We build rack servers, and our customers cannot shut one down because a power supply has failed.
We need an 800 W hot-swap server power supply, a plug-in module used in pairs, 200,000 a year.

1. The bay takes a case 68 mm wide and 40.4 mm high (within 0.3) and 185 mm long. Its right wall has a latch window from 5 to 14 mm behind the mouth, 35 to 39 mm above the case's underside.
2. The bay's connector takes a centred card edge 54 mm wide and 1.6 mm thick, with its underside 5 mm up and its tip 12.8 mm behind the case. It has 21 contacts a side at 2.54 mm: a third each for 12 V, return and signals.
3. In front of the bay it may stand out 25 mm when running and 35 mm when being pulled, and 3 mm past the case's top and sides.
4. Mass: 0.9 kg at most.
5. Output: 12 V, 800 W, with 2 A of standby. It rides through a 10 ms loss of input. Either unit may fail or be pulled without upsetting the other.
6. Input: 200 to 277 VAC or 380 VDC. Most sites use C13 cords, with plug grips 19 to 22 mm wide, up to 31 mm high and at least 25 mm long.
7. One person swaps it without tools. Release takes 15 N at most. It must bear a 150 N pull, even when still locked, and must not unlock with the cord in.
8. It cools itself with server air at up to 45 °C, blown out at the service face at most 25 K warmer. Waste heat: 110 W at most.
9. IEC 62368-1, earthed case. No 12 mm test finger may reach moving or live parts; no 6 mm rod may enter at the rear.
10. A status lamp must be visible from straight ahead.
11. Cost: middle of the market; reliability comes before the last saving.
12. We have machining, casting, moulding, presswork, heat treatment, wiring and electronics assembly, in house or nearby, and the usual component distributors.

## Design

**What the numbers ask for**

At 12 V, 800 W is 67 A. Seven contacts on each side carry the 12 V, so each of the 14 takes 4.8 A. I allow for 100 W of losses. At a 20 K rise that needs 100 / (1.11 × 1005 × 20) = 4.5 l/s of air at 45 °C. The mechanical load is the 150 N pull, once on a free module and once against a shut latch.

**A 40 mm fan in a 40.4 mm case**

A closed box of 0.8 mm sheet leaves 38.8 mm inside, so a standard 40 mm fan does not fit. A 30 mm fan does, but has only (30/40)² = 56% of the frontal area. I keep the 40 × 28 mm fan and cut away floor and cover over it, so its own frame closes the case there. It is rated for 28 CFM (13 l/s) in free air and 700 Pa, which leaves room for the resistance inside.

The fan sits at the service end, because the card edge needs the rear. Air enters through 50 rear vents of 5 × 4.8 mm, about 1190 mm² in all, at 3.8 m/s.

**Sharing the service face**

The fan and its side wall take 42 mm of the width and leave 26 mm. The inlet's flange is 23.4 × 30.6 mm, so the inlet must stand upright. That leaves a strip above it for the latch and the lamp.

**Two shells that open from above**

A folded tube with end plates would be stiff, but the board screws and the earth nut need a tool from above. So an open base carries the board, fan, inlet and handle, and a cover adds the top, the right wall and a left lip. A separate grille closes the rear.

All three are 0.8 mm galvanised steel from progressive dies, which suits 200,000 a year. The dies ask for one thickness, bend radii of 0.8 mm and relief at the bends. The shell uses about 430 cm² of sheet; at 1.5 mm it would gain some 0.24 kg and take the module past 0.9 kg. Threads sit in drawn collars, 1.7 mm long in all. Case screws are countersunk so that nothing catches in the bay.

**Letting go with one thumb**

A captive thumbscrew needs no tool, but it does not lock by itself when the module is pushed home. A pivoted lever does, but needs a pin and a spring. I use one spring leaf, riveted inside the cover's right wall, with the catch and the thumb arm folded from the same strip. The catch stands 2.2 mm out, with a square front and a ramp behind.

The leaf is 1 mm stainless 420, formed soft and then hardened to 45 HRC. I estimate 7.6 N at the red tab to sink the catch. Stiffness goes with thickness cubed, so 1.5 mm strip would need 26 N. The weakest section is at the front rivet, 65.5 mm from the thumb, where 6.5 mm of width is left beside the hole. It sees 7.6 × 65.5 / (6.5 × 1²/6) = 460 MPa, against a yield of about 1200. A slot edge in the front panel stops the arm at 4.3°. The catch is flush at about 3.3°, so at the stop the stress is some 600 MPa. The edge of the rivet hole sees more, which has to be worked out before release.

If someone pulls on a locked module, the bay pushes the catch back outboard of the leaf. That presses the leaf against the wall instead of releasing it. The catch lies 6.6 mm above the two rivets, which are 11 mm apart, so each takes 75 N along the wall and 90 N up or down, 117 N together.

**The cord is the lock**

To release, the arm moves left, toward the plug. A nylon finger on the arm stands 0.1 mm beside a 22 mm grip, so a plug in place stops the arm. With a 19 mm grip the finger moves 1.6 mm and the catch sinks less than 1 mm of its 2.2.

**A handle that gets out of the way**

A fixed loop with finger room would stand 27.5 mm out all the time, over the 25 mm allowed. So the handle folds up 90 degrees in front of the fan. The release tab stands 7 mm beside the handle. Its far end has moved about 5 mm when the catch is flush, so the handle does not block it at any angle.

It is moulded in glass-filled nylon round two brass inserts. The base's two ears carry it; they lie in the planes of the left wall and of a gusset wall beside the fan. Each ear takes 75 N on 2.8 mm² at its hole, or 27 MPa. Wave washers hold the handle where it is left: 2 × 20 N × 2.4 mm × 0.2 is about 19 N·mm.

**Mains parts within 2 mm of earthed steel**

The bulk capacitor is 30 × 50 mm. Standing, it would need 50 mm above the board, where there are 33, so it lies down. Between it and the boost choke only 1.85 mm is left, too little for an upright control card. That card is soldered flat under the main board.

The main board is meant to carry the 67 A in six layers of 2 oz copper, without a bus bar. Four standoffs and two soldered spacers support it.

Folded polycarbonate films line the base and the cover, and overlap by 4.8 mm at the left wall. They are cut on steel-rule dies. The earth wire has its own M4 stud in the floor.

**Heat into the air stream**

Five power devices lose 25.5 W into one extruded aluminium sink that lies along the air stream. At an estimated 1.9 K/W it runs 48 K above the air, about 93 °C with air at 45 °C, and more where the transformer has already warmed that air. The output rectifiers pass heat to the floor through a soft silicone pad.

**Order of assembly**

1. Rivet the panel to the floor; clinch the standoffs and the stud; stick in the film and the gap pad.
2. Screw the devices to the sink, mount it on the board, then solder the leaded parts.
3. Screw the board down from above and below. Fit the earth lug while a socket still reaches it.
4. Fit inlet, lamp, fan, handle and grille.
5. Stake the tab and the finger to the latch arm, rivet the arm into the cover, and line the cover.
6. Lower the cover 0.7 mm to the right of its place, slide it left over the panel's rib, and screw it down. Add the labels.

**Check against the brief**

1. Bay: met. 68.1 × 40.5 mm over the labels, 185 long; the catch starts 5.3 mm behind the mouth.
2. Card edge: met. 54 × 1.6 mm, with its tip 12.8 mm behind the case.
3. Room in front: met. 22 mm running, 27.5 mm pulled, 2.5 mm above with the handle folded, 1.3 mm at the side.
4. Mass: met, 0.79 kg.
5. Output: ride-through missed once the capacitor ages; the rest to be tested. The capacitor gives ½ × 390 µF × (440² − 360²) = 12.5 J, or 14 ms at 870 W. Ripple and a capacitor 20% low bring that to about 10 ms, with no margin. Ageing then takes it below 10 ms, so before release the converter must be made to keep working below 360 V; how far has to be worked out, and it costs some efficiency. Mains stages, standby and load sharing are worked out by hand only, the firmware is not written, and the copper near the card edge is heavily loaded.
6. Input: missed above 250 VAC. The C14 inlet suits the C13 sites; 277 VAC and 380 VDC need a differently keyed inlet, still to be designed.
7. Swap: release force met on the estimate, 7.6 N. The 150 N pull and the cord lock are to be tested.
8. Cooling: to be tested. There is no baffle, and the bulk capacitor fills the right-hand lane. Waste heat is not yet shown to stay within 110 W: the parts with a stated loss make 51 W, and the output rectifiers, copper, fan and control must still be added up.
9. Safety: rear openings met, with 5 × 4.8 mm vents and a 4.2 mm gap under the board. In front the fan's blades start 9.5 mm behind the panel. A fingertip fits into the 9 mm between the guard's hub and its rim, so a ring divides them into slots of 3.85 mm; it takes 15% of the open area, which costs some air flow. The reach of the test finger's tapered tip is to be tested, like the rest of IEC 62368-1.
10. Lamp: met. The tab ends 0.3 mm to the right of the lens, so the whole lens shows from straight ahead. A tab 4.7 mm wider on its left side, which no thumb presses, would hide more than half of it. The narrow tab's hold on the arm is to be tested.
11. Cost: not costed.

The case threads are only 0.7 diameters long, all that the sheet gives, so the screws carry a locking patch.

The model does not yet have a converter made to keep working below 360 V.

design.py (build123d, millimetres) builds the pieces and their assembly, and ends with product, the parts list, where each made piece names the folder of its shop programs. Its other words: bodies: what moves as one, the first standing still; joins: how the copies of a body hold; joints: a tree, each at 0 in the pose drawn; holds_by: the pair that keeps a setting, or hand, or load; flexible: thin and springy; stops: copies that meet at the end of a range; cables: drawn only; order: each copy with the way it comes from, and how far; show: about six seconds of the product at work; set: formed after fitting; part_of: the larger machine; limbs: a latch, tab or flap that bends as part of its piece; yearly: how many are made in a year; spec: the ratings, loads, sizes and flows of such a product; tools: tool points with their payload. Part 1 of 2:

FILE: design.py
"""800 W hot-swap server power supply. The origin is the case's lower left corner at the handle end."""
from build123d import *


# Case: the maker's own slot; every bend has an inner radius of one thickness
WIDTH, HEIGHT, LENGTH, SHEET = 68, 40.4, 185, 0.8
MID, CORNER = SHEET / 2, 2 * SHEET
BAY_X, BAY_Y = 42.5, 30.5  # top and floor are cut away here for the fan
KERB, LIP_Z, LIP_END = 8, 31.2, 174  # the base's low right wall, the cover's left lip
RIB_Y, RIB_Z, RIB_L, RIB_W, RIB_H = 4.8, 17.5, 13, 0.8, 0.5  # keys the front panel into the cover's slit
FLANGE_END, PANEL_RIVET, LAP = 10.2, (5.8, 5), 0.05  # the panel's flange is riveted to a tab of the floor
LIP_SCREWS = [(y, 34.7) for y in (36, 124.5, 168)]
GRILLE_SCREWS, KERB_SCREW = [(179.3, 16), (179.3, 32)], (178, 4.8)
CLEAT_X, CLEAT_W, CLEATS = 60.5, 6, [(63, 25.5), (63, 70)]  # the cover's right wall turns in over the floor and is screwed to it
CASE_THREAD, COLLAR_H, SINK_D, SINK_HOLE = 2.5, 0.9, 3.9, 2.7
VENT, VENT_PITCH, VENT_COUNT = (5, 4.8), (5.9, 5.7), (10, 5)
GRILLE_Z = (KERB + 0.2, HEIGHT - CORNER - 0.1)
FILM, FILM_Y, LID_FILM_Y, SKIRT_Z, LABEL = 0.4, (30, 174), (31.5, 163), 26, 0.1

# Fan 40: holes of 3.5, 32 apart
FAN_X, FAN_Z, FAN, FAN_DEPTH, FAN_HOLES, FAN_BORE, FAN_SCREW_HOLE = 21, HEIGHT / 2, 40, 28, 32, 38.4, 4.2
GUARD_R, GUARD_FLATS, HUB_R, SPOKE = 19.5, 37, 10.5, 1.3
GUARD_RING = (HUB_R + GUARD_R) / 2  # keeps fingertips out of the slots
WIRE_WAY, TIE_REACH, WASHER = (FAN_X - 18, FAN_Z + 11), 4, 0.5

# Handle
PIVOT_Y, EAR_R, EAR_HOLE, SHOULDER, WAVE_GAP = -4.8, 3.4, 3.3, 1.5, 0.6  # a wave washer presses between each knuckle and its ear
HANDLE_W, HANDLE_L, HANDLE_BAR, HANDLE_ARM = 43.6, 22.7, 7, 5.2
HANDLE_Z, KNUCKLE_R, KNUCKLE_W, FOLD = (-3.2, 1.3), 4.6, 4, 90
KNUCKLE_X, EAR_POCKET = FAN_X - SHEET - WAVE_GAP, EAR_R + 0.2
INSERT_D, PIVOT_THREAD, PIVOT_GRIP = 3.5, 2.5, 5  # the knuckles are moulded round knurled inserts

# Inlet: IEC 60320 C14, upright. It is good for 250 VAC; on 277 VAC and 380 VDC a differently keyed inlet takes its place
INLET_X, INLET_Z, INLET_FLANGE, INLET_BODY = 55.1, 15.4, (23.4, 30.6, 2), (19, 27.2, 17.5)
RECESS, RECESS_FLOOR, TERMINAL_END = (16.3, 24.25), 15, 24
INLET_PINS = {"line": (-2, 7, 12), "neutral": (-2, -7, 12), "earth": (2, 0, 15)}  # across, up, length
EARTH_STUD, STUD_D, LUG, BARREL_D, BARREL_X = (47.8, 24.5), 4, 0.8, 3.4, (4.5, 9)
GUIDE_AT, GUIDE_L, GUIDE_GAP, GUIDE_H = (EARTH_STUD[0] + sum(BARREL_X) / 2, EARTH_STUD[1]), 5, BARREL_D + 0.2, 1.6  # two lips keep the lug from turning
LAMP_X, LAMP_Z, LAMP_HOLE, BEZEL_L = 48, 35.4, 4.6, 3.6

# Latch
STRIP, ARM_BEND, ARM_Z, ARM_ROOT, ARM_END = 1, 1.5, (31.2, 35.6), 46.5, 66
ARM_X, CROSS_Y, LEG_X, LEG_END = WIDTH - SHEET - STRIP / 2, -4.6, 51.5, -18
ARM_MID = sum(ARM_Z) / 2
RIVETS, RIVET_D, RIVET_HOLE = [(50, 30.5), (61, 30.5)], 3, 3.1
CATCH_Y, CATCH_Z, CATCH_OUT, RELEASE = (5.3, 12.5), 36.6, 2.2, 4.3
TAB_Y, TAB_L, TANG = -11, 9, 3.6  # the tab stays beside the handle and leaves the lamp in view
TAB_Z, PLUG_W = ARM_Z[1] - TANG / 2, 22  # tab and interlock clear a plug's grip of 22 x 31
NOTCH_IN, NOTCH = 3, (2.4, 1.2)  # the tab is heat-staked into this notch of the tang
PEG_X, PEG_PITCH, PEG_D = 59.7, 4.8, 1.9  # the interlock is heat-staked to the arm
SLOT_X, ARM_STOP = 52.5, 62.7

# Main board and what stands on it
BOARD, BOARD_Z, BOARD_X, BEVEL, SCREW_HOLE, LEAD_PLAY = 1.6, 5, (2, 65.5), 1.1, 3.2, 0.3
BOARD_TOP = BOARD_Z + BOARD
TONGUE_X, TONGUE_END, NOTCH_X = (7, 61), 197.8, 63.5  # card edge of the maker's own slot, 2.54 pitch
PASS_X, PASS_Y = CLEAT_X - 1, [CLEATS[1][1] + s * (CLEAT_W / 2 + 0.6) for s in (-1, 1)]  # a cleat of the cover comes down here
BOARD_OUTLINE = [(BOARD_X[0], 31), (BOARD_X[1], 31), (BOARD_X[1], PASS_Y[0]), (PASS_X, PASS_Y[0]), (PASS_X, PASS_Y[1]), (BOARD_X[1], PASS_Y[1]),
                 (BOARD_X[1], LIP_END), (NOTCH_X, LIP_END), (NOTCH_X, LENGTH), (TONGUE_X[1], LENGTH),
                 (TONGUE_X[1], TONGUE_END), (TONGUE_X[0], TONGUE_END), (TONGUE_X[0], LENGTH), (BOARD_X[0], LENGTH)]
POSTS, POST_D = [(6, 35.5), (61.8, 34.5), (6, 179), (59.5, 179)], 4.2
SPACERS, SPACER_D = [(8, 131), (60, 112)], 5  # soldered under the board beside its heaviest parts, and screwed to the floor
SINK_X, SINK_Y, SINK_H, SPINE, BOSS, FIN, FIN_PITCH = 12, (41.5, 119.5), 31, 3, 5, 1, 3
FOOT_X, FOOT_Z = (4, 10.5), (WASHER, 7)  # the sink stands on two washers, back from the mains pads
SINK_SCREWS = [(sum(FOOT_X) / 2, y) for y in (SINK_Y[0] + 6, SINK_Y[1] - 6)]
PAD, DEVICE_HOLE_Z = 0.3, 18.4
DEVICE_X = SINK_X + PAD
GAP_PAD_AT, GAP_PAD = (21.5, 152.5), (34, 8, 4)  # soft, 3 W/mK; squeezed between the output rectifiers and the floor
BULK_D, BULK_L = 30, 50
CARD, CARD_X, CARD_Y, LAND_PITCH, LAND_HOLE = 0.8, (31, 54), (88.5, 118), 2.5, 0.5  # the control board is soldered flat under the main board
LAND_NETS = "OUT1 PGND HOT KP KN VAC VBUS VOVP PGND  LO PGND FAULT TANK TX RX FB VCC OUT2  HB HO"
LANDS = [(CARD_X[0] + 1.5 + LAND_PITCH * k, y) for y in (CARD_Y[0] + 1.2, CARD_Y[1] - 1.2) for k in range(9)] + [(CARD_X[0] + 1.2, y) for y in (102.6, 104.3)]
LEADS = {  # piece: lead diameter, leads in pin order
    "Filter choke": (1, [(-5, -3.5), (-5, 3.5), (5, -3.5), (5, 3.5)]),
    "Boost choke": (1.2, [(0, -8), (0, 8)]),
    "Resonant choke": (1.2, [(0, -4), (0, 4)]),
    "Main transformer": (1.2, [(-5, -15), (5, -15)]),
    "Standby transformer": (0.7, [*[(x, -10.15) for x in (-6.3, -1.3, 3.8, 6.3)], (-3, 10.15), (3, 10.15)]),
    "Bulk capacitor": (1.2, [(x, -BULK_L / 2 - 2) for x in (-5, 5)]),
    "Output capacitor": (0.6, [(0, -1.75), (0, 1.75)]),
    "Bridge": (1.1, [(2, y) for y in (-7.62, -2.54, 2.54, 7.62)]),
    "Switch": (0.8, [(2.6, -2.54), (6.4, 0), (2.6, 2.54)]),
    "Boost diode": (0.8, [(2.6, -2.54), (2.6, 2.54)])}
LUG_D, LUGS = 2.5, [(x, 15.5) for x in (-14, -10, -2, 2, 10, 14)]  # the main transformer's secondary: end, tap, end
PLACES = {  # reference: piece, x, y, angle
    "L1": ("Filter choke", 49.5, 55.5, 0), "L2": ("Filter choke", 33.5, 57, 90),
    "L3": ("Boost choke", 27, 87, 0), "L4": ("Resonant choke", 27, 111, 0),
    "T1": ("Main transformer", 21, 144.5, 0), "T2": ("Standby transformer", 51.8, 146, 0), "C6": ("Bulk capacitor", 50.6, 98.7, 0),
    "D1": ("Bridge", DEVICE_X, 53.5, 0), "Q1": ("Switch", DEVICE_X, 73, 0), "D2": ("Boost diode", DEVICE_X, 86, 0),
    "Q2": ("Switch", DEVICE_X, 99, 0), "Q3": ("Switch", DEVICE_X, 112, 0),
    **{f"C{51 + k}": ("Output capacitor", 6.6 + 8.5 * k, 168.5, 0) for k in range(6)}}
DEVICES = {"D1": 3.5, "Q1": 2.7, "D2": 2.7, "Q2": 2.7, "Q3": 2.7}  # on the heat sink: thickness under the screw
MAINS_PLUG, MAINS_PITCH, FAN_PLUG, LAMP_PLUG = (50, 36.2), 7.92, (62, 163.2), (61.3, 172)

X, Y, Z, CUT = Vector(1, 0, 0), Vector(0, 1, 0), Vector(0, 0, 1), Mode.SUBTRACT
UP = (Align.CENTER, Align.CENTER, Align.MIN)


def block(x, y, z, mode=Mode.ADD):
    with Locations((x[0], y[0], z[0])):
        Box(x[1] - x[0], y[1] - y[0], z[1] - z[0], align=Align.MIN, mode=mode)


def rod(start, way, d, length, mode=Mode.ADD):
    with Locations(Plane(start, z_dir=way)):
        Cylinder(d / 2, length, align=UP, mode=mode)


def front(y, x=0, z=0):
    """A sketch plane that faces the handle end."""
    return Plane((x, y, z), X, -Y)


def bent(plane, points, length, t=SHEET, radius=None):
    """Sheet along a middle line; each corner has an inner radius of t, unless another is given."""
    path, reach = [Vector(p) for p in points], (radius or t) + t / 2
    with BuildSketch(plane) as section:
        with BuildLine():
            start = path[0]
            for before, corner, after in zip(path, path[1:], path[2:]):
                way_in, way_out = (corner - before).normalized(), (after - corner).normalized()
                leg = Line(start, corner - way_in * reach)
                start = TangentArc(leg @ 1, corner + way_out * reach, tangent=way_in) @ 1
            Line(start, path[-1])
        trace(line_width=t)
    extrude(section.sketch, length, dir=[abs(v) for v in plane.z_dir])


def collar(inside, way):
    """A drawn and tapped collar on a wall's inner face."""
    rod(inside, way, CASE_THREAD + SHEET, COLLAR_H)
    rod(Vector(inside) - way * SHEET, way, CASE_THREAD, SHEET + COLLAR_H, CUT)


def countersink(outside, way, d=SINK_D, hole=SINK_HOLE):
    with Locations(Plane(outside, z_dir=way)):
        Cone(d / 2, hole / 2, (d - hole) / 2, align=UP, mode=CUT)
    rod(outside, way, hole, SHEET, CUT)


def cross_recess(top, span, depth):
    for angle in (45, 135):
        with BuildSketch(Plane.XZ.rotated((0, 0, angle))) as wing:
            Polygon((-span / 2, top), (-span / 6, top - depth), (span / 6, top - depth), (span / 2, top), align=None)
        extrude(wing.sketch, span / 9, both=True, mode=CUT)


def leads(piece, top=1.5):
    d, points = LEADS[piece]
    for x, y in points:
        rod((x, y, -BOARD - 1), Z, d, BOARD + 1 + top)


def place(ref):
    _, x, y, angle = PLACES[ref]
    return Location((x, y, BOARD_TOP), (0, 0, angle))


def make_base():
    """Floor, left wall, low right wall and front panel in one. Both handle ears lie in the plane of a wall."""
    right, top, inner = WIDTH - SHEET - MID, HEIGHT - SHEET, 2 * FAN_X - MID
    kerb_y, tab_x, inner_y, ear_gap = FLANGE_END + SHEET, right - SHEET - LAP, (SHEET + 0.1, BAY_Y - 1.5), EAR_POCKET + 0.7
    with BuildPart() as base:
        bent(front(kerb_y), [(MID, top), (MID, MID), (right, MID), (right, KERB)], LENGTH - kerb_y)
        block((0, inner + 2), (0, BAY_Y), (0, 2), CUT)
        block((inner + 2, tab_x - 2), (inner_y[0], kerb_y), (0, SHEET))
        block((0, SHEET), (147, 159), (top, HEIGHT))
        bent(front(1.8), [(tab_x - 2, MID), (tab_x, MID), (tab_x, PANEL_RIVET[1] + 4.5)], FLANGE_END - 1.8)
        # A gusset wall beside the fan takes the right ear's pull into the floor
        bent(front(inner_y[0]), [(inner + 2, MID), (inner, MID), (inner, KERB)], inner_y[1] - inner_y[0])
        with BuildSketch(Plane.YZ.offset(inner - MID)):
            Polygon((inner_y[0], KERB), (inner_y[1], KERB), (6, top - CORNER), (inner_y[0], top - CORNER), align=None)
        extrude(amount=SHEET)
        bent(Plane.XY.offset(0.1), [(MID, kerb_y), (MID, MID), (right, MID), (right, FLANGE_END)], top - 0.1)
        block((0, 2.2), (0, kerb_y), (0, 2), CUT)
        block((CORNER, BAY_X - 0.2), (0, SHEET), (top, HEIGHT - 0.1))
        for x, z in ((SLOT_X, 36.2), (ARM_STOP, 30.6)):  # steps under the cover and the latch
            block((x, WIDTH), (0, kerb_y), (z, HEIGHT), CUT)
        with BuildSketch(front(0, FAN_X, FAN_Z)) as guard:
            Circle(GUARD_R)
            Rectangle(GUARD_FLATS, GUARD_FLATS, mode=Mode.INTERSECT)
            Circle(GUARD_RING + SPOKE / 2, mode=CUT)
            Circle(GUARD_RING - SPOKE / 2)
            Circle(HUB_R, mode=CUT)
            with PolarLocations(0, 4), Locations((11.1, 9.8)):
                Rectangle(SPOKE, 18, rotation=-11, mode=CUT)
            fillet(guard.vertices(), 0.6)
            with GridLocations(FAN_HOLES, FAN_HOLES, 2, 2):
                Circle(FAN_SCREW_HOLE / 2)
        extrude(amount=-SHEET, mode=CUT)
        with BuildSketch(front(0)):
            with Locations((INLET_X, INLET_Z)):
                RectangleRounded(INLET_BODY[0] + 0.2, INLET_BODY[1] + 0.2, 0.6)
            with Locations((LAMP_X, LAMP_Z)):
                Circle(LAMP_HOLE / 2)
        extrude(amount=-SHEET, mode=CUT)
        # Handle ears; their wider roots are the handle's stops
        block((0, 5), (0, 2), (FAN_Z - ear_gap, FAN_Z + ear_gap), CUT)
        block((inner - 3.6, inner + 1.6), (0, SHEET), (FAN_Z - EAR_POCKET - 0.1, FAN_Z + EAR_POCKET + 0.1), CUT)
        block((0, CORNER), (0, CORNER), (FAN_Z, HEIGHT), CUT)
        block((0, SHEET), (SHEET, CORNER), (FAN_Z + ear_gap, top))
        root = EAR_POCKET - 0.03
        for x in (0, inner - MID):
            with BuildSketch(Plane.YZ.offset(x)), Locations((PIVOT_Y, FAN_Z)):
                Polygon((0, EAR_R), (0, -EAR_R), (1.5, -root), (7, -root), (7, root), (1.5, root), align=None)
                Circle(EAR_R)
                Circle(EAR_HOLE / 2, mode=CUT)
            extrude(amount=SHEET)
        countersink((right + MID, *PANEL_RIVET), -X, RIVET_HOLE + 1, RIVET_HOLE)
        rod((right - MID, *PANEL_RIVET), -X, RIVET_HOLE + 0.2, 2 * SHEET, CUT)
        for x, mode in ((right + MID, Mode.ADD), (right - MID, CUT)):
            with BuildSketch(Plane.YZ.offset(x)), Locations((RIB_Y, RIB_Z)):
                Rectangle(RIB_W + 2 * RIB_H, RIB_L + 2 * RIB_H)
            extrude(amount=RIB_H, taper=45, mode=mode)
        for y, z in LIP_SCREWS + GRILLE_SCREWS:
            countersink((0, y, z), X)
        collar((right - MID, *KERB_SCREW), -X)
        for _, y in CLEATS:
            block((right + MID - CORNER, WIDTH), (y - CLEAT_W / 2 - 0.6, y + CLEAT_W / 2 + 0.6), (0, KERB), CUT)
        for at in CLEATS + SPACERS:
            countersink((*at, 0), Z)
        for post in POSTS:
            rod((*post, 0), Z, POST_D, SHEET, CUT)
        rod((*EARTH_STUD, 0), Z, STUD_D, SHEET, CUT)
        with Locations(GUIDE_AT), PolarLocations(GUIDE_GAP / 2 + MID, 2, 90):
            Box(GUIDE_H + MID, GUIDE_L, SHEET, align=(Align.MIN, Align.CENTER, Align.MIN), mode=CUT)
            with Locations((0, 0, MID)):
                Box(SHEET, GUIDE_L, GUIDE_H + MID, align=UP)
    return base.part


def make_cover():
    top = HEIGHT - MID
    with BuildPart() as cover:
        bent(front(SHEET), [(SHEET + MID, LIP_Z), (SHEET + MID, top), (WIDTH - MID, top), (WIDTH - MID, 0)], LENGTH - SHEET)
        with BuildSketch(Plane.XY.offset(LIP_Z)):
            RectangleRounded(2 * BAY_X, 2 * BAY_Y, 3)
            with Locations((0, LENGTH)):
                Rectangle(2 * (SHEET + CORNER + 0.4), 2 * (LENGTH - LIP_END))
        extrude(amount=HEIGHT, mode=CUT)
        block((BAY_X, SLOT_X - 0.8), (0, SHEET), (HEIGHT - SHEET, HEIGHT))
        bent(Plane.YZ.offset(SLOT_X + 0.2), [(2, top), (-MID, top), (-MID, 37.9)], WIDTH - 2.6 - SLOT_X)
        with BuildSketch(Plane.YZ.offset(WIDTH)):
            with Locations((sum(CATCH_Y) / 2, CATCH_Z - 0.1)):
                RectangleRounded(CATCH_Y[1] - CATCH_Y[0] + 1, 2.8, 0.4)
            with Locations((RIB_Y, RIB_Z)):
                RectangleRounded(RIB_W + 2 * RIB_H + 0.2, RIB_L + 2.4, 0.4)
            with Locations((2.6, 34)):
                Circle(0.6)
            for start, end in ((21, 94), (164, LENGTH + 1)):
                with Locations(((start + end) / 2, 0)):
                    RectangleRounded(end - start, 1.2, 0.5)
            with Locations(*[(y, 0) for _, y in CLEATS]):
                Rectangle(CLEAT_W + 2 * SHEET, 2 * (SHEET + CORNER + MID))
        extrude(amount=-SHEET, mode=CUT)
        for x, y in CLEATS:
            bent(front(y - CLEAT_W / 2), [(WIDTH - MID, KERB), (WIDTH - MID, SHEET + MID), (CLEAT_X, SHEET + MID)], CLEAT_W)
            collar((x, y, 2 * SHEET), Z)
        for y, z in GRILLE_SCREWS + [KERB_SCREW]:
            countersink((WIDTH, y, z), -X)
        for y, z in RIVETS:
            countersink((WIDTH, y, z), -X, RIVET_HOLE + 1, RIVET_HOLE)
        for y, z in LIP_SCREWS:
            collar((CORNER, y, z), X)
    return cover.part


def make_grille():
    """Air inlet at the card-edge end"""
    left, right, back, end = SHEET + MID, WIDTH - SHEET - MID, LENGTH - MID, LIP_END + 2
    with BuildPart() as grille:
        bent(Plane.XY.offset(GRILLE_Z[0]), [(left, end), (left, back), (right, back), (right, end)], GRILLE_Z[1] - GRILLE_Z[0])
        with BuildSketch(front(LENGTH, WIDTH / 2, sum(GRILLE_Z) / 2)), GridLocations(*VENT_PITCH, *VENT_COUNT):
            RectangleRounded(*VENT, 0.5)
        extrude(amount=SHEET, mode=CUT)
        for y, z in GRILLE_SCREWS:
            collar((left + MID, y, z), X)
            collar((right - MID, y, z), -X)
    return grille.part


def make_latch_arm():
    """A spring leaf on the cover's right wall; its catch has a square front and a ramp behind."""
    inner, tip, level = ARM_X - STRIP / 2, WIDTH + CATCH_OUT, CATCH_Z + STRIP / 2
    with BuildPart() as arm:
        bent(Plane.XY.offset(ARM_Z[0]), [(ARM_X, CATCH_Y[1]), (ARM_X, CROSS_Y), (LEG_X, CROSS_Y), (LEG_X, TAB_Y)], ARM_Z[1] - ARM_Z[0], STRIP, ARM_BEND)
        with BuildSketch(Plane.YZ.offset(inner)) as root:
            Polygon((10.8, ARM_Z[0]), (12.4, 29.6), (32, 29.6), (42, 26), (ARM_END, 26), (ARM_END, ARM_Z[1]), (10.8, ARM_Z[1]), align=None)
            fillet(root.vertices().filter_by_position(Axis.X, 40, ARM_END), 2)
            with Locations(*RIVETS):
                Circle(RIVET_HOLE / 2, mode=CUT)
        extrude(amount=STRIP)
        with BuildSketch(Plane.YZ.offset(LEG_X - STRIP / 2)) as tang:
            with Locations(((TAB_Y + LEG_END) / 2, TAB_Z)):
                Rectangle(TAB_Y - LEG_END, TANG)
            chamfer(tang.vertices().group_by(Axis.X)[0], 0.6)
            with Locations((TAB_Y - NOTCH_IN, TAB_Z - TANG / 2)):
                Rectangle(NOTCH[0], 2 * NOTCH[1], mode=CUT)
        extrude(amount=STRIP)
        with BuildSketch(Plane.YZ.offset(inner)), Locations((sum(CATCH_Y) / 2, CATCH_Z)):  # bend relief
            RectangleRounded(CATCH_Y[1] - CATCH_Y[0] + 2 * STRIP, 2 * ARM_BEND + 0.4, 0.5)
        extrude(amount=STRIP, mode=CUT)
        bent(front(CATCH_Y[0]), [(ARM_X, ARM_MID), (ARM_X, level), (tip, level)], CATCH_Y[1] - CATCH_Y[0], STRIP, ARM_BEND)
        with BuildSketch(Plane.XY.offset(ARM_Z[1])):
            Polygon((tip, CATCH_Y[0] + 2.8), (tip, CATCH_Y[1]), (WIDTH, CATCH_Y[1]), align=None)
        extrude(amount=2 * STRIP, mode=CUT)
        for side in (-1, 1):
            rod((PEG_X + side * PEG_PITCH / 2, CROSS_Y - STRIP, ARM_MID), Y, PEG_D, 2 * STRIP, CUT)
    return arm.part


def make_tab(staked=True):
    """Thumb piece on the arm's tang, ribbed on the side that is pressed."""
    with BuildPart() as tab:
        with BuildSketch(front(0)) as face:
            Polygon((-1.7, -2.8), (1.7, -2.8), (1.7, 2.9), (-1.7, 2.9), align=None)
            fillet(face.vertices(), 0.6)
        extrude(amount=TAB_L, taper=1)
        for z in (-1.9, 0, 1.9):
            with BuildSketch(front(0, 1.9, z)):
                RectangleRounded(2.4, 1.4, 0.5)
            extrude(amount=TAB_L, taper=1)
        with BuildSketch(front(0)):
            Rectangle(STRIP, TANG)
        extrude(amount=TAB_Y - LEG_END + 0.5, mode=CUT)
        if staked:
            x, y = (-STRIP / 2, STRIP / 2), (-NOTCH_IN - NOTCH[0] / 2, -NOTCH_IN + NOTCH[0] / 2)
            block(x, y, (-TANG / 2, NOTCH[1] - TANG / 2))
            block(x, y, (-TANG, -TANG / 2 - 0.1), CUT)
    return tab.part

def make_interlock(staked=True):
    """Rides on the latch arm. Its finger stands beside the plug's grip, so the latch only opens with the cord out."""
    back, thick, nose = -STRIP / 2, 2.2, -17.4
    inner = INLET_X + PLUG_W / 2 + 0.1 - PEG_X
    outer = inner + thick
    with BuildPart() as clip:
        with BuildSketch(Plane.YZ.offset(-3.7)) as plate:
            with Locations((back - 0.9, 1.45)):
                Rectangle(1.8, 6.1)
            fillet(plate.vertices().group_by(Axis.X)[0], 0.8)
        extrude(amount=11)
        with BuildSketch(Plane.XY), Locations((1.8, back - 1.6)):  # raised bar
            RectangleRounded(9.4, 1.6, 0.5)
        extrude(amount=3, taper=1)
        with BuildSketch(Plane.XY):  # the web lies above the plug
            Polygon((-1.5, back), (-1.5, -3), (inner, nose + 3), (outer, nose + 3), (outer, -4), (7.3, back), align=None)
        extrude(amount=-thick)
        with BuildSketch(Plane.XY):  # the finger's ramp leads the plug in
            Polygon((inner, nose + 4), (inner, nose + 2.2), (outer - 1, nose), (outer, nose), (outer, nose + 4), align=None)
        extrude(amount=-12.6, taper=0.6)
        with BuildSketch(Plane.XY.offset(-thick)), Locations((inner + thick / 2, nose + 6)):
            Rectangle(thick - 0.3, 5)
        extrude(amount=-9.8, taper=0.6)
        fillet(clip.edges().filter_by(Axis.X).filter_by_position(Axis.Z, -12.1, -11.9).sort_by(Axis.Y)[-1], 2)
        for x in (-PEG_PITCH / 2, PEG_PITCH / 2):
            if staked:
                rod((x, back, 0), Y, PEG_D, STRIP)
                rod((x, -back, 0), Y, 3, 0.7)
            else:
                rod((x, back, 0), Y, PEG_D - 0.2, 3.4)
    return clip.part


def make_handle():
    """About its pivot axis. The square pockets round the ears are its two stops."""
    half, inner, low, high = HANDLE_W / 2, HANDLE_W / 2 - HANDLE_ARM, *HANDLE_Z
    grip, heel = HANDLE_BAR - HANDLE_L, -5.4
    with BuildPart() as handle:
        with BuildSketch():
            with BuildLine():
                Polyline((0, -HANDLE_L), (half - 2.5, -HANDLE_L), (half, 2.5 - HANDLE_L), (half, 6), (KNUCKLE_X - KNUCKLE_W, 6),
                         (KNUCKLE_X - KNUCKLE_W, -4), (inner, -7), (inner, grip + 3), (inner - 6, grip), (0, grip))
                mirror(about=Plane.YZ)
            make_face()
        extrude(amount=6, both=True, taper=1)
        with BuildSketch(Plane.YZ) as side:
            with BuildLine():
                Polyline((0, KNUCKLE_R), (-3.5, KNUCKLE_R), (-8.5, high), (1 - HANDLE_L, high), (-HANDLE_L, high - 1), (-HANDLE_L, low + 0.6),
                         (0.6 - HANDLE_L, low), (-8.5, low), (-4, heel), (KNUCKLE_R - 0.1, heel), (KNUCKLE_R, 0))
                RadiusArc((KNUCKLE_R, 0), (0, KNUCKLE_R), -KNUCKLE_R)
            make_face()
        extrude(amount=half, both=True, mode=Mode.INTERSECT)
        with BuildPart(mode=Mode.PRIVATE) as hollows:
            block((KNUCKLE_X, half), (-EAR_POCKET, 6), (-EAR_POCKET, 6))
            rod((KNUCKLE_X, 0, 0), -X, INSERT_D, KNUCKLE_W + 1)
            with BuildSketch(Plane.XY.offset(high - 2.8)):
                with Locations((half - HANDLE_ARM / 2 - 0.1, -11)):
                    RectangleRounded(2.2, 12, 0.5)
                Polygon((inner - 6, grip - 1.5), (inner - 0.3, grip - 1.5), (inner - 0.3, grip + 1.2), align=None)
            extrude(amount=7, taper=-1)
        add([hollows.part, hollows.part.mirror(Plane.YZ)], mode=CUT)
        with BuildSketch(Plane.XY.offset(low)), Locations((0, HANDLE_BAR / 2 - HANDLE_L - 0.4)):  # coring
            SlotOverall(HANDLE_W - 9, 2.2)
        extrude(amount=2.4, mode=CUT)
    return handle.part


def make_insulator():
    """A folded film that lines the floor and the left wall"""
    middle = SHEET + FILM / 2
    with BuildPart() as film:
        bent(front(FILM_Y[0]), [(middle, LIP_Z - 0.4), (middle, middle), (BOARD_X[1], middle)], FILM_Y[1] - FILM_Y[0], FILM)
        block((PASS_X, WIDTH), PASS_Y, (0, KERB), CUT)
        with BuildSketch(Plane.XY.offset(SHEET)):
            with Locations(*POSTS[:2]):
                Circle(POST_D / 2 + 0.2)
            with Locations(*SPACERS):
                Circle(SPACER_D / 2 + 0.3)
            with Locations(GAP_PAD_AT):
                RectangleRounded(GAP_PAD[0] + 1, GAP_PAD[1] + 1, 1)
        extrude(amount=FILM, mode=CUT)
    return film.part


def make_lid_film():
    """A folded film that lines the cover"""
    left, right, top = CORNER + FILM / 2, WIDTH - SHEET - FILM / 2, HEIGHT - SHEET - FILM / 2
    with BuildPart() as film:
        bent(front(LID_FILM_Y[0]), [(left, SKIRT_Z), (left, top), (right, top), (right, KERB + 0.4)], LID_FILM_Y[1] - LID_FILM_Y[0], FILM)
        block((WIDTH - CORNER - FILM, WIDTH), (0, ARM_END + 2), (0, HEIGHT), CUT)
        for y, z in LIP_SCREWS[:2]:
            rod((CORNER, y, z), X, CASE_THREAD + SHEET + 0.4, FILM, CUT)
    return film.part


def make_gap_pad():
    """"""
    with BuildPart() as pad:
        with BuildSketch():
            RectangleRounded(*GAP_PAD[:2], 1)
        extrude(amount=GAP_PAD[2])
    return pad.part


def make_label(outline):
    with BuildPart() as label:
        extrude(outline, LABEL)
    return label.part


def make_top_label():
    return make_label(RectangleRounded(53, 130, 2))


def make_side_label():
    return make_label(RectangleRounded(21, 7, 0.8))


def make_hub_label():
    return make_label(Circle(HUB_R - 0.5))


def make_heat_sink():
    """An extrusion along the air stream, tied to the primary return"""
    with BuildPart() as sink:
        with BuildSketch(front(SINK_Y[0], SINK_X)) as section:
            with Locations((0, SINK_H)):
                Rectangle(SPINE, SINK_H - 2.5, align=(Align.MAX, Align.MAX))
            with Locations((FOOT_X[0] - SINK_X, FOOT_Z[0])):
                Rectangle(FOOT_X[1] - FOOT_X[0], FOOT_Z[1] - FOOT_Z[0], align=Align.MIN)
            with Locations((0, SINK_H - 3 * FIN_PITCH)):
                Rectangle(BOSS, 2 * FIN_PITCH + FIN, align=(Align.MAX, Align.MAX))
            with Locations(*[(0, SINK_H - k * FIN_PITCH) for k in (0, 1, 2, 3, 5, 6, 7)]):
                Rectangle(9, FIN, align=(Align.MAX, Align.MAX))
            with Locations(*[(0, SINK_H - k * FIN_PITCH) for k in range(3)]):
                Rectangle(5.5, FIN, align=(Align.MIN, Align.MAX))
            fillet(section.vertices(), 0.45)
        extrude(amount=SINK_Y[0] - SINK_Y[1])
        for ref in DEVICES:
            rod((SINK_X, PLACES[ref][2], DEVICE_HOLE_Z), -X, 3, BOSS, CUT)
        for at in SINK_SCREWS:
            rod((*at, 0), Z, 3, FOOT_Z[1], CUT)
    return sink.part


def make_thermal_pad():
    """"""
    with BuildPart() as pad:
        with BuildSketch(Plane.YZ):
            with Locations((sum(SINK_Y) / 2, 12.5)):
                RectangleRounded(SINK_Y[1] - SINK_Y[0], 22, 1)
            with Locations(*[(PLACES[ref][2], DEVICE_HOLE_Z) for ref in DEVICES]):
                Circle(1.6, mode=CUT)
        extrude(amount=PAD)
    return pad.part


def board_outline():
    with BuildSketch() as outline:
        Polygon(*BOARD_OUTLINE, align=None)
        fillet(outline.vertices(), 0.8)
    return outline.face()


def make_main_board():
    """"""
    with BuildPart() as board:
        extrude(board_outline(), BOARD, dir=Z)
        with BuildSketch():
            with Locations(*POSTS, *SINK_SCREWS):
                Circle(SCREW_HOLE / 2)
            for piece, x, y, angle in PLACES.values():
                with Locations(Location((x, y), angle)), Locations(*LEADS[piece][1]):
                    Circle((LEADS[piece][0] + LEAD_PLAY) / 2)
            with Locations(PLACES["T1"][1:3]), Locations(*LUGS):
                Circle((LUG_D + LEAD_PLAY) / 2)
        extrude(amount=BOARD, mode=CUT)
        with BuildSketch(Plane.YZ.offset(TONGUE_X[0])), Locations((TONGUE_END, 0), (TONGUE_END, BOARD)):
            Polygon((-BEVEL, 0), (0, -0.4), (BEVEL, 0), (0, 0.4), align=None)
        extrude(amount=TONGUE_X[1] - TONGUE_X[0], mode=CUT)
    return board.part


def card_outline():
    with BuildSketch() as outline, Locations((sum(CARD_X) / 2, sum(CARD_Y) / 2)):
        RectangleRounded(CARD_X[1] - CARD_X[0], CARD_Y[1] - CARD_Y[0], 0.5)
    return outline.face()


def make_control_board():
    """"""
    with BuildPart() as card:
        extrude(card_outline(), CARD)
        with BuildSketch(), Locations(*LANDS):
            Circle(LAND_HOLE / 2)
        extrude(amount=CARD, mode=CUT)
    return card.part


# Bought parts

def make_fan_frame():
    with BuildPart() as frame:
        with BuildSketch(front(0)):
            RectangleRounded(FAN, FAN, 2.5)
        extrude(amount=-FAN_DEPTH)
        chamfer(frame.faces().sort_by(Axis.Y)[0].edges(), 0.4)
        for y in (10.5, 20):  # pockets between the flanges
            with BuildSketch(front(y)):
                with GridLocations(25, FAN, 2, 2):
                    Rectangle(8, 8)
                Circle(FAN / 2, mode=CUT)
            extrude(amount=-6, mode=CUT)
        with BuildSketch(front(0)):
            Circle(FAN_BORE / 2)
            with Locations((WIRE_WAY[0] - FAN_X, WIRE_WAY[1] - FAN_Z)):
                Circle(1.3)
            with GridLocations(FAN_HOLES, FAN_HOLES, 2, 2):
                Circle(1.75)
        extrude(amount=-FAN_DEPTH, mode=CUT)
        rod((0, 1, 0), (WIRE_WAY[0] - FAN_X, 0, WIRE_WAY[1] - FAN_Z), 2.4, GUARD_R + 1, CUT)
        with BuildSketch(front(2.5)):  # guide vanes
            with PolarLocations(14, 7, 16):
                Rectangle(15, 0.6, rotation=42)
            Circle(FAN_BORE / 2 + 0.3, mode=Mode.INTERSECT)
        extrude(amount=-5)
        rod((0, 0, 0), Y, 2 * HUB_R, 8)
        rod((0, 8, 0), Y, 8, 12)
    return frame.part


def make_fan_rotor():
    with BuildPart() as rotor:
        for k in range(5):
            with Locations(Rot(0, 72 * k, 0) * Pos(0, 18, 14) * Rot(0, 0, 42)):
                Box(0.9, 22, 14)
        rod((0, 0, 0), Y, FAN_BORE - 1, FAN_DEPTH, Mode.INTERSECT)
        rod((0, 8.5, 0), Y, 2 * HUB_R, 18.5)
        rod((0, 8.5, 0), Y, 8.1, 11.6, CUT)
    return rotor.part


def make_inlet_body():
    (w, h), (wide, high, thick) = RECESS, INLET_FLANGE
    with BuildPart() as inlet:
        with BuildSketch(front(0)):
            RectangleRounded(wide, high, 1)
        extrude(amount=thick)
        chamfer(inlet.faces().sort_by(Axis.Y)[0].edges(), 0.4)
        with BuildSketch(front(0)):
            RectangleRounded(*INLET_BODY[:2], 0.6)
        extrude(amount=-INLET_BODY[2])
        with BuildSketch(Plane.XY):  # snap wings
            with Locations((0, SHEET + 0.05)):
                Trapezoid(INLET_BODY[0] + 1.2, 4, 80, align=(Align.CENTER, Align.MIN))
        extrude(amount=4, both=True)
        with BuildSketch(front(RECESS_FLOOR)) as recess:
            Rectangle(w, h)
            chamfer(recess.vertices().group_by(Axis.X)[-1], 4.2)
            fillet(recess.vertices().group_by(Axis.X)[0], 2)
        extrude(amount=RECESS_FLOOR + thick, mode=CUT)
        with BuildSketch(Plane.YZ.offset(-w / 2)), Locations((1.1, -7), (1.1, 7)):  # windows in the side wall
            Rectangle(2.8, 1.6)
        extrude(amount=(w - INLET_BODY[0]) / 2, mode=CUT)
        with BuildSketch(front(RECESS_FLOOR)), Locations(*[pin[:2] for pin in INLET_PINS.values()]):
            Rectangle(4, 2)
        extrude(amount=-5, mode=CUT)
        with BuildSketch(front(INLET_BODY[2])), Locations(INLET_PINS["line"][:2], INLET_PINS["neutral"][:2]):  # sleeves on the live terminals
            RectangleRounded(5.2, 2.4, 0.8)
            Rectangle(4, 0.8, mode=CUT)
        extrude(amount=INLET_BODY[2] - TERMINAL_END)
    return inlet.part


def make_inlet_pin(kind):
    with BuildPart() as pin:
        block((-2, 2), (RECESS_FLOOR - INLET_PINS[kind][2], INLET_BODY[2]), (-1, 1))
        chamfer(pin.faces().sort_by(Axis.Y)[0].edges(), 0.5)
        block((-2, 2), (INLET_BODY[2], TERMINAL_END), (-0.4, 0.4))
    return pin.part


def make_lamp():
    with BuildPart() as lamp:
        Cylinder(1.5, 5.16, align=UP)
        fillet(lamp.edges().sort_by(Axis.Z)[-1], 1.35)
        Cylinder(1.9, 1, align=UP)
        block((-1.5, 1.5), (-0.25, 0.25), (-4, 0))
    return lamp.part


def make_bezel():
    with BuildPart() as bezel:
        with BuildSketch(Plane.XZ):
            r = LAMP_HOLE / 2
            Polygon((1.5, -BEZEL_L), (r - 0.2, -BEZEL_L), (r + 0.35, -SHEET), (r, -SHEET), (r, 0), (3, 0), (3, 0.7), (2.2, 0.7), (1.5, 0.2), align=None)
        revolve()
    return bezel.part


def make_pan_screw(d, length, head, high):
    with BuildPart() as screw:
        with BuildSketch(Plane.XZ):
            with BuildLine():
                Polyline((0.3 * head, high), (0, high), (0, -length), (d / 2 - 0.35, -length), (d / 2, 0.35 - length),
                         (d / 2, 0), (head / 2, 0), (head / 2, high / 2))
                RadiusArc((head / 2, high / 2), (0.3 * head, high), -0.4 * head)
            make_face()
        revolve()
        cross_recess(high, 0.6 * head, 0.6 * high)
    return screw.part


def make_pivot_screw():
    with BuildPart() as screw:
        Cylinder(2.5, 1.2, align=UP)
        fillet(screw.edges().sort_by(Axis.Z)[-1], 0.6)
        rod((0, 0, 0), -Z, EAR_HOLE - 0.2, SHOULDER)
        rod((0, 0, 0), -Z, PIVOT_THREAD, SHOULDER + PIVOT_GRIP)
        cross_recess(1.2, 3, 1)
    return screw.part


def make_case_screw():
    with BuildPart() as screw:
        Cone(SINK_D / 2, CASE_THREAD / 2, (SINK_D - CASE_THREAD) / 2, align=UP, rotation=(180, 0, 0))
        rod((0, 0, 0), -Z, CASE_THREAD, 3)
        cross_recess(0, 2.4, 1)
    return screw.part


def make_rivet(grip):
    r = RIVET_D / 2
    with BuildPart() as rivet:
        with BuildSketch(Plane.XZ):
            Polygon((1.1, 0), (1.1, -grip - 0.4), (r + 0.7, -grip - 0.4), (r + 0.7, -grip), (r, -grip), (r, -0.5), (r + 0.5, 0), align=None)
        revolve()
    return rivet.part


def make_ring(outer, bore, high):
    with BuildPart() as ring:
        with BuildSketch():
            Circle(outer / 2)
            Circle(bore / 2, mode=CUT)
        extrude(amount=high)
    return ring.part


def make_earth_stud():
    with BuildPart() as stud:
        Cylinder(STUD_D / 2, 6, align=UP)
    return stud.part


def make_earth_nut():
    with BuildPart() as nut:
        with BuildSketch():
            RegularPolygon(3.5, 6, major_radius=False)
            Circle(STUD_D / 2, mode=CUT)
        extrude(amount=3.2)
    return nut.part


def make_earth_lug():
    with BuildPart() as lug:
        Cylinder(4, LUG, align=UP)
        block((0, BARREL_X[1]), (-1.5, 1.5), (0, LUG))
        rod((BARREL_X[0], 0, BARREL_D / 2 + 0.1), X, BARREL_D, BARREL_X[1] - BARREL_X[0])
        Cylinder(2.15, LUG, align=UP, mode=CUT)
    return lug.part


def make_cable_tie():
    """Pushed into a rear hole of the fan"""
    with BuildPart() as tie:
        rod((0, -4, 0), Y, 3.5, TIE_REACH + 2.2)
        rod((-1.25, TIE_REACH, 0), X, 4.6, 2.5)
        rod((-2, TIE_REACH, 0), X, 3.2, 4, CUT)
    return tie.part


def make_ring_choke(piece, d, thick, way, base):
    with BuildPart() as choke:
        rod(Vector(0, 0, d / 2 + 0.5) - way * thick / 2, way, d, thick)
        rod(Vector(0, 0, d / 2 + 0.5) - way * thick / 2, way, d / 3, thick, CUT)
        fillet(choke.edges().filter_by(GeomType.CIRCLE), d / 8)
        Box(*base, 1.5, align=UP)
        leads(piece)
    return choke.part


def make_e_core(piece, wide, long, high, lugs=()):
    """A ferrite frame round its winding, on a pinned bobbin."""
    with BuildPart() as core:
        block((-wide / 2, wide / 2), (-long / 2, long / 2), (2, high - 1))
        block((-0.4 * wide, 0.4 * wide), (-0.35 * long, 0.35 * long), (0, high), CUT)
        rod((0, -0.35 * long, high / 2 + 0.5), Y, min(0.72 * wide, high - 1), 0.7 * long)
        for y in (-long / 2, 0.2 * long):
            block((-0.47 * wide, 0.47 * wide), (y, y + 0.3 * long), (0, 2))
        leads(piece)
        for x, y in lugs:
            rod((x, y, 1), -Z, LUG_D, BOARD + 2)
    return core.part


def make_bulk_capacitor():
    with BuildPart() as can:
        rod((0, -BULK_L / 2, BULK_D / 2), Y, BULK_D, BULK_L)
        fillet(can.edges().filter_by(GeomType.CIRCLE), 1)
        leads("Bulk capacitor", BULK_D / 2)
        for x, y in LEADS["Bulk capacitor"][1]:
            block((x - 0.7, x + 0.7), (y - 0.7, 1 - BULK_L / 2), (BULK_D / 2 - 0.5, BULK_D / 2 + 0.7))
    return can.part


def make_output_capacitor():
    with BuildPart() as can:
        Cylinder(4, 20, align=UP)
        fillet(can.edges().sort_by(Axis.Z)[-1], 0.6)
        leads("Output capacitor")
    return can.part


def make_power_device(piece, thick, tab, wide):
    """A moulded package with its back at x = 0; a middle lead is cranked forward for creepage."""
    d, points = LEADS[piece]
    with BuildPart() as device:
        block((0, thick), (-wide / 2, wide / 2), (5, DEVICE_HOLE_Z - 3.6))
        block((0, tab), (-wide / 2, wide / 2), (5, DEVICE_HOLE_Z + 3.4))
        rod((0, 0, DEVICE_HOLE_Z), X, 3.2, thick, CUT)
        leads(piece, 5.5)
        for x, y in points:
            if x > thick:
                block((2, x + d), (y - d, y + d), (5.1, 5.7))
    return device.part


if __name__ == "__main__":
    def facing(at, way):
        return Plane(at, z_dir=way).location

    def on_board(piece, part):
        return [place(ref) * part for ref in PLACES if PLACES[ref][0] == piece]

    fan_at, inlet_at = Pos(FAN_X, SHEET, FAN_Z), Pos(INLET_X, 0, INLET_Z)
    fan_holes = [(FAN_X + a * FAN_HOLES / 2, FAN_Z + b * FAN_HOLES / 2) for a in (-1, 1) for b in (-1, 1)]
    fan_screw, fan_washer = make_pan_screw(4, 10, 6.6, 2.6), make_ring(8, FAN_SCREW_HOLE, WASHER)
    short_screw, long_screw = make_pan_screw(3, 6, 5.6, 2.4), make_pan_screw(3, 8, 5.6, 2.4)
    case_screw, pivot_screw, rivet, tie = make_case_screw(), make_pivot_screw(), make_rivet(SHEET + STRIP), make_cable_tie()
    washer, friction, spacer = make_ring(7, 3.2, WASHER), make_ring(2 * EAR_R - 0.3, 3.2, WAVE_GAP), make_ring(SPACER_D, CASE_THREAD, BOARD_Z - SHEET)
    device_holes = [(DEVICE_X + t, PLACES[ref][2], BOARD_TOP + DEVICE_HOLE_Z) for ref, t in DEVICES.items()]
    standoff, insert, power_pin = make_ring(POST_D, 3, BOARD_Z), make_ring(INSERT_D, PIVOT_THREAD, -KNUCKLE_W), make_inlet_pin("line")
    assembly = Compound(children=[
        Pos() * make_base(),  # Base-1
        Pos() * make_cover(),  # Cover-1
        Pos() * make_grille(),  # Grille-1
        Pos() * make_latch_arm(),  # Latch arm-1
        Pos(LEG_X, TAB_Y, TAB_Z) * make_tab(),  # Release tab-1
        Pos(PEG_X, CROSS_Y, ARM_MID) * make_interlock(),  # Interlock-1
        *[facing((WIDTH, y, z), X) * rivet for y, z in RIVETS],  # Rivet
        facing((WIDTH - SHEET, *PANEL_RIVET), X) * make_rivet(2 * SHEET + LAP),  # Panel rivet-1
        Pos(FAN_X, PIVOT_Y, FAN_Z) * make_handle(),  # Handle-1
        *[facing((FAN_X + s * KNUCKLE_X, PIVOT_Y, FAN_Z), X * s) * insert for s in (-1, 1)],  # Insert
        *[facing((FAN_X + s * (KNUCKLE_X + SHOULDER), PIVOT_Y, FAN_Z), X * s) * pivot_screw for s in (-1, 1)],  # Pivot screw
        fan_at * make_fan_frame(),  # Fan frame-1
        fan_at * make_fan_rotor(),  # Fan rotor-1
        *[facing((x, 0, z), -Y) * fan_washer for x, z in fan_holes],  # Fan washer
        *[facing((x, -WASHER, z), -Y) * fan_screw for x, z in fan_holes],  # Fan screw
        *[Pos(x, SHEET + FAN_DEPTH, z) * tie for x, z in fan_holes[1::2]],  # Cable tie
        inlet_at * make_inlet_body(),  # Inlet-1
        *[inlet_at * Pos(x, 0, z) * power_pin for x, z, _ in (INLET_PINS["line"], INLET_PINS["neutral"])],  # Inlet pin
        inlet_at * Pos(INLET_PINS["earth"][0], 0, 0) * make_inlet_pin("earth"),  # Earth pin-1
        facing((LAMP_X, 0, LAMP_Z), -Y) * make_bezel(),  # Bezel-1
        facing((LAMP_X, BEZEL_L + 1, LAMP_Z), -Y) * make_lamp(),  # Lamp-1
        Pos(WIDTH / 2, 110, HEIGHT) * make_top_label(),  # Top label-1

        Plane((WIDTH, 126.5, 34), Y, X).location * make_side_label(),  # Side label-1
        facing((FAN_X, 0, FAN_Z), -Y) * make_hub_label(),  # Hub label-1
        *[facing((0, y, z), -X) * case_screw for y, z in GRILLE_SCREWS + LIP_SCREWS],  # Case screw
        *[facing((WIDTH, y, z), X) * case_screw for y, z in GRILLE_SCREWS + [KERB_SCREW]],  # Case screw
        *[facing((*at, 0), -Z) * case_screw for at in SPACERS + CLEATS],  # Case screw
        *[Pos(*post) * standoff for post in POSTS],  # Standoff
        Pos() * make_insulator(),  # Insulator-1
        Pos() * make_lid_film(),  # Lid film-1
        Pos(*GAP_PAD_AT, SHEET) * make_gap_pad(),  # Gap pad-1
        Pos(0, 0, BOARD_Z) * make_main_board(),  # Main board-1
        Pos(0, 0, BOARD_Z - CARD) * make_control_board(),  # Control board-1
        *[Pos(*at, SHEET) * spacer for at in SPACERS],  # Spacer
        *[Pos(*post, BOARD_TOP) * short_screw for post in POSTS],  # Board screw
        *[facing((*at, BOARD_Z), -Z) * short_screw for at in SINK_SCREWS],  # Board screw
        Pos(*EARTH_STUD) * make_earth_stud(),  # Earth stud-1
        Pos(*EARTH_STUD, SHEET) * make_ring(8, 4.3, WASHER),  # Toothed washer-1
        Pos(*EARTH_STUD, SHEET + WASHER) * make_earth_lug(),  # Earth lug-1
        Pos(*EARTH_STUD, SHEET + WASHER + LUG) * make_earth_nut(),  # Earth nut-1
        *[Pos(*at, BOARD_TOP) * washer for at in SINK_SCREWS],  # Sink washer
        Pos(0, 0, BOARD_TOP) * make_heat_sink(),  # Heat sink-1
        Pos(SINK_X, 0, BOARD_TOP) * make_thermal_pad(),  # Thermal pad-1
        *[facing(at, X) * washer for at in device_holes],  # Wave washer
        *[facing((FAN_X + s * KNUCKLE_X, PIVOT_Y, FAN_Z), X * s) * friction for s in (-1, 1)],  # Friction washer
        *[facing(at, X) * Pos(0, 0, WASHER) * long_screw for at in device_holes],  # Device screw
        place("D1") * make_power_device("Bridge", DEVICES["D1"], DEVICES["D1"], 22),  # Bridge-1
        *on_board("Switch", make_power_device("Switch", 4.7, DEVICES["Q1"], 10.2)),  # Switch
        place("D2") * make_power_device("Boost diode", 4.7, DEVICES["D2"], 10.2),  # Boost diode-1
        *on_board("Filter choke", make_ring_choke("Filter choke", 20, 10, Y, (14, 10))),  # Filter choke
        place("L3") * make_ring_choke("Boost choke", 30, 13.5, X, (12, 20)),  # Boost choke-1
        place("L4") * make_e_core("Resonant choke", 13.5, 15, 18),  # Resonant choke-1
        place("T1") * make_e_core("Main transformer", 36, 35, 27, LUGS),  # Main transformer-1
        place("T2") * make_e_core("Standby transformer", 23, 23, 21),  # Standby transformer-1
        place("C6") * make_bulk_capacitor(),  # Bulk capacitor-1
        *on_board("Output capacitor", make_output_capacitor()),  # Output capacitor
    ])


def copies(piece, count, first=1):
    return [f"{piece}-{k}" for k in range(first, first + count)]


def made(folder, material, finish):
    return {"folder": folder, "material": material, "finish": finish}


def bought(name, material, finish, grams, **more):
    return {"bought": name, "material": material, "finish": finish, "grams": grams, **more}


def thread(male, d, pitch, start, end):
    return [{"male": male, "d": d, "pitch": pitch, "from": [0, 0, start], "to": [0, 0, end]}]


def put(names, way, travel):
    return {"put": names, "from": list(way), "travel": travel}


def wire(d, colour, *stops):
    return {"d": d, "finish": colour + " plastic", "through": [["case", list(at), list(way)] for at, way in stops]}


def loom(x, z, plug):
    """Along the bulk capacitor's shoulder, where a bead of silicone holds it clear of the cover's cleat, and down to its plug"""
    return [((x, 62, z), Y), ((x, plug[1] - 14, z), Y), ((*plug, BOARD_TOP + 6), -Z)]


def mains_wire(kind, colour, side):
    return wire(2, colour, (PIN_ENDS[kind], (0, 1, 0.6)), ((MAINS_PLUG[0] + side * MAINS_PITCH / 2, MAINS_PLUG[1], BOARD_TOP + 10), -Z))


def fan_wire(k, colour):
    a, b = 0.9 * (k % 2 - 0.5), 0.9 * (k // 2 - 0.5)
    x, z = WIRE_WAY[0] - b, WIRE_WAY[1] + a
    return wire(0.9, colour, ((FAN_X - HUB_R + 1.5, 2 + b, FAN_Z + 5 + a), (-0.9, 0, 0.4)), ((x, 5, z), Y), ((x, FAN_DEPTH, z), Y))


STEEL, FAN_UNIT, INLET_UNIT = "galvanised steel DX51D", "fan 40 x 28 12 V 12 W 28 CFM 700 Pa", "IEC 60320 C14 snap-in inlet 10 A, with sleeved leads and plug"
SOLDERED = [name for piece in LEADS for name in copies(piece, sum(p[0] == piece for p in PLACES.values()))]
ON_SINK, UNDER_BOARD = ["Bridge-1", "Boost diode-1", *copies("Switch", 3)], ["Control board-1", *copies("Spacer", 2)]
PIN_ENDS = {kind: (INLET_X + x, TERMINAL_END, INLET_Z + z) for kind, (x, z, _) in INLET_PINS.items()}

product = {
    "name": "800 W hot-swap server power supply",
    "yearly": 200000,
    "part_of": "rack server",
    "pieces": {
        "Base": made("base", STEEL, "zinc steel"),
        "Cover": made("cover", STEEL, "zinc steel"),
        "Grille": made("grille", STEEL, "zinc steel"),
        "Latch arm": made("latch_arm", "stainless steel 420", "stainless steel"),
        "Release tab": made("tab", "PC-ABS V0", "#a02c50 plastic") | {"set": True},
        "Interlock": made("interlock", "PA6-GF30 V0", "#d9d2c3 plastic") | {"set": True},
        "Handle": made("handle", "PA6-GF30 V0", "#303032 plastic"),
        "Insulator": made("insulator", "PC V0", "black plastic"),
        "Lid film": made("lid_film", "PC V0", "black plastic") | {"flexible": True},
        "Top label": made("top_label", "PET", "#ececee plastic"),
        "Side label": made("side_label", "PET", "#ececee plastic"),
        "Hub label": made("hub_label", "PET", "#93607c plastic"),
        "Heat sink": made("heat_sink", "aluminium 6063-T6", "aluminium"),
        "Thermal pad": made("thermal_pad", "silicone", "grey rubber"),
        "Gap pad": made("gap_pad", "silicone", "grey rubber"),
        "Main board": made("main_board", "FR4", "green plastic"),
        "Control board": made("control_board", "FR4", "green plastic"),
        "Fan frame": bought(FAN_UNIT, "PBT-GF30 V0", "#2a2a2c plastic", 32),
        "Fan rotor": bought(FAN_UNIT, "PBT-GF30 V0", "black plastic", 16),
        "Inlet": bought(INLET_UNIT, "PA6-GF30 V0", "#2e2e30 plastic", 6),
        "Inlet pin": bought(INLET_UNIT, "brass", "nickel", 1),
        "Earth pin": bought(INLET_UNIT, "brass", "nickel", 1),
        "Lamp": {"bought": "LED 3", "finish": "#2f9c4a plastic"},
        "Bezel": bought("snap-in panel bezel for a 3 mm LED", "PA6", "#4a4c4a plastic", 0.1),
        "Fan screw": bought("thread-forming fan screw 4 x 10", "steel", "nickel", 1.2, threads=thread(True, 4, -1.4, 0, -10)),
        "Fan washer": bought("washer 4.2 x 8 x 0.5", "steel", "blackened steel", 0.2),
        # Board, pivot and case screws carry a locking patch
        "Board screw": {"bought": "ISO7045 M3x6"},
        "Device screw": {"bought": "ISO7045 M3x8"},
        "Wave washer": {"bought": "DIN137 M3"},
        "Friction washer": bought("wave spring washer 3.2 x 6.5 x 0.15, free height 1.1, 20 N at 0.6", "spring steel", "blackened steel", 0.03),
        "Sink washer": {"bought": "ISO7089 M3"},
        "Cable tie": bought("push-mount cable tie for a 3.5 hole", "PA6 V0", "black plastic", 0.1),
        "Insert": {"bought": "INSERT M2.5x4"},
        "Pivot screw": bought("shoulder screw M2.5 x 5, shoulder 3.1 x 1.5", "steel", "nickel", 0.4, threads=thread(True, PIVOT_THREAD, 0.45, -SHOULDER, -SHOULDER - PIVOT_GRIP)),
        "Case screw": bought("small-head countersunk screw M2.5 x 3", "steel", "zinc steel", 0.15, threads=thread(True, 2.5, 0.45, -0.7, -3)),
        "Rivet": bought("countersunk tubular rivet 3 x 1.8", "steel", "nickel", 0.1, set=True),
        "Panel rivet": bought("countersunk tubular rivet 3 x 1.6", "steel", "nickel", 0.1, set=True),
        "Standoff": bought("thin-sheet clinch standoff M3 x 5", "steel", "zinc steel", 0.3, threads=thread(False, 3, 0.5, BOARD_Z, 0)),
        "Spacer": bought("solder-on spacer M2.5 x 4.2", "steel", "tin", 0.5, threads=thread(False, CASE_THREAD, 0.45, 0, BOARD_Z - SHEET)),
        "Earth stud": bought("thin-sheet clinch stud M4 x 6", "steel", "zinc steel", 0.6, threads=thread(True, STUD_D, 0.7, SHEET + WASHER, 6)),
        "Toothed washer": bought("toothed lock washer DIN 6798 M4", "steel", "zinc steel", 0.1),
        "Earth lug": bought("crimp ring terminal M4", "copper", "tin", 0.7),
        "Earth nut": {"bought": "ISO4032 M4"},
        "Bridge": bought("bridge rectifier GBU 800 V 20 A, loss 7.5 W", "epoxy", "black plastic", 4),
        "Switch": bought("MOSFET TO-220FP 650 V 99 mOhm, loss 5 W", "epoxy", "black plastic", 2),
        "Boost diode": bought("SiC diode TO-220FP 650 V 8 A, loss 3 W", "epoxy", "black plastic", 2),
        "Filter choke": bought("common-mode choke 2 x 4 mH 5 A, loss 1.5 W", "ferrite", "copper", 16),
        "Boost choke": bought("powder-core choke 650 uH 5 A, loss 6 W", "ferrite", "copper", 55),
        "Resonant choke": bought("litz-wire choke 9 uH 6 A, loss 3 W", "ferrite", "dark grey plastic", 15),
        "Main transformer": bought("PQ35 transformer 17:1:1, primary 90 uH, reinforced insulation, loss 12 W", "ferrite", "#c9a227 plastic", 125),
        "Standby transformer": bought("PQ20 flyback transformer 12 V 3 A, reinforced insulation, loss 1.5 W", "ferrite", "#c9a227 plastic", 24),
        "Bulk capacitor": bought("electrolytic capacitor 390 uF 500 V 105 C, 30 x 50", "aluminium", "black plastic", 56),
        "Output capacitor": bought("polymer capacitor 1500 uF 16 V 105 C, ripple 7.5 A, 8 x 20", "aluminium", "dark blue plastic", 1.7)},
    "bodies": {"case": ["Base-1"], "handle": ["Handle-1", *copies("Insert", 2), *copies("Pivot screw", 2), *copies("Friction washer", 2)], "rotor": ["Fan rotor-1"]},
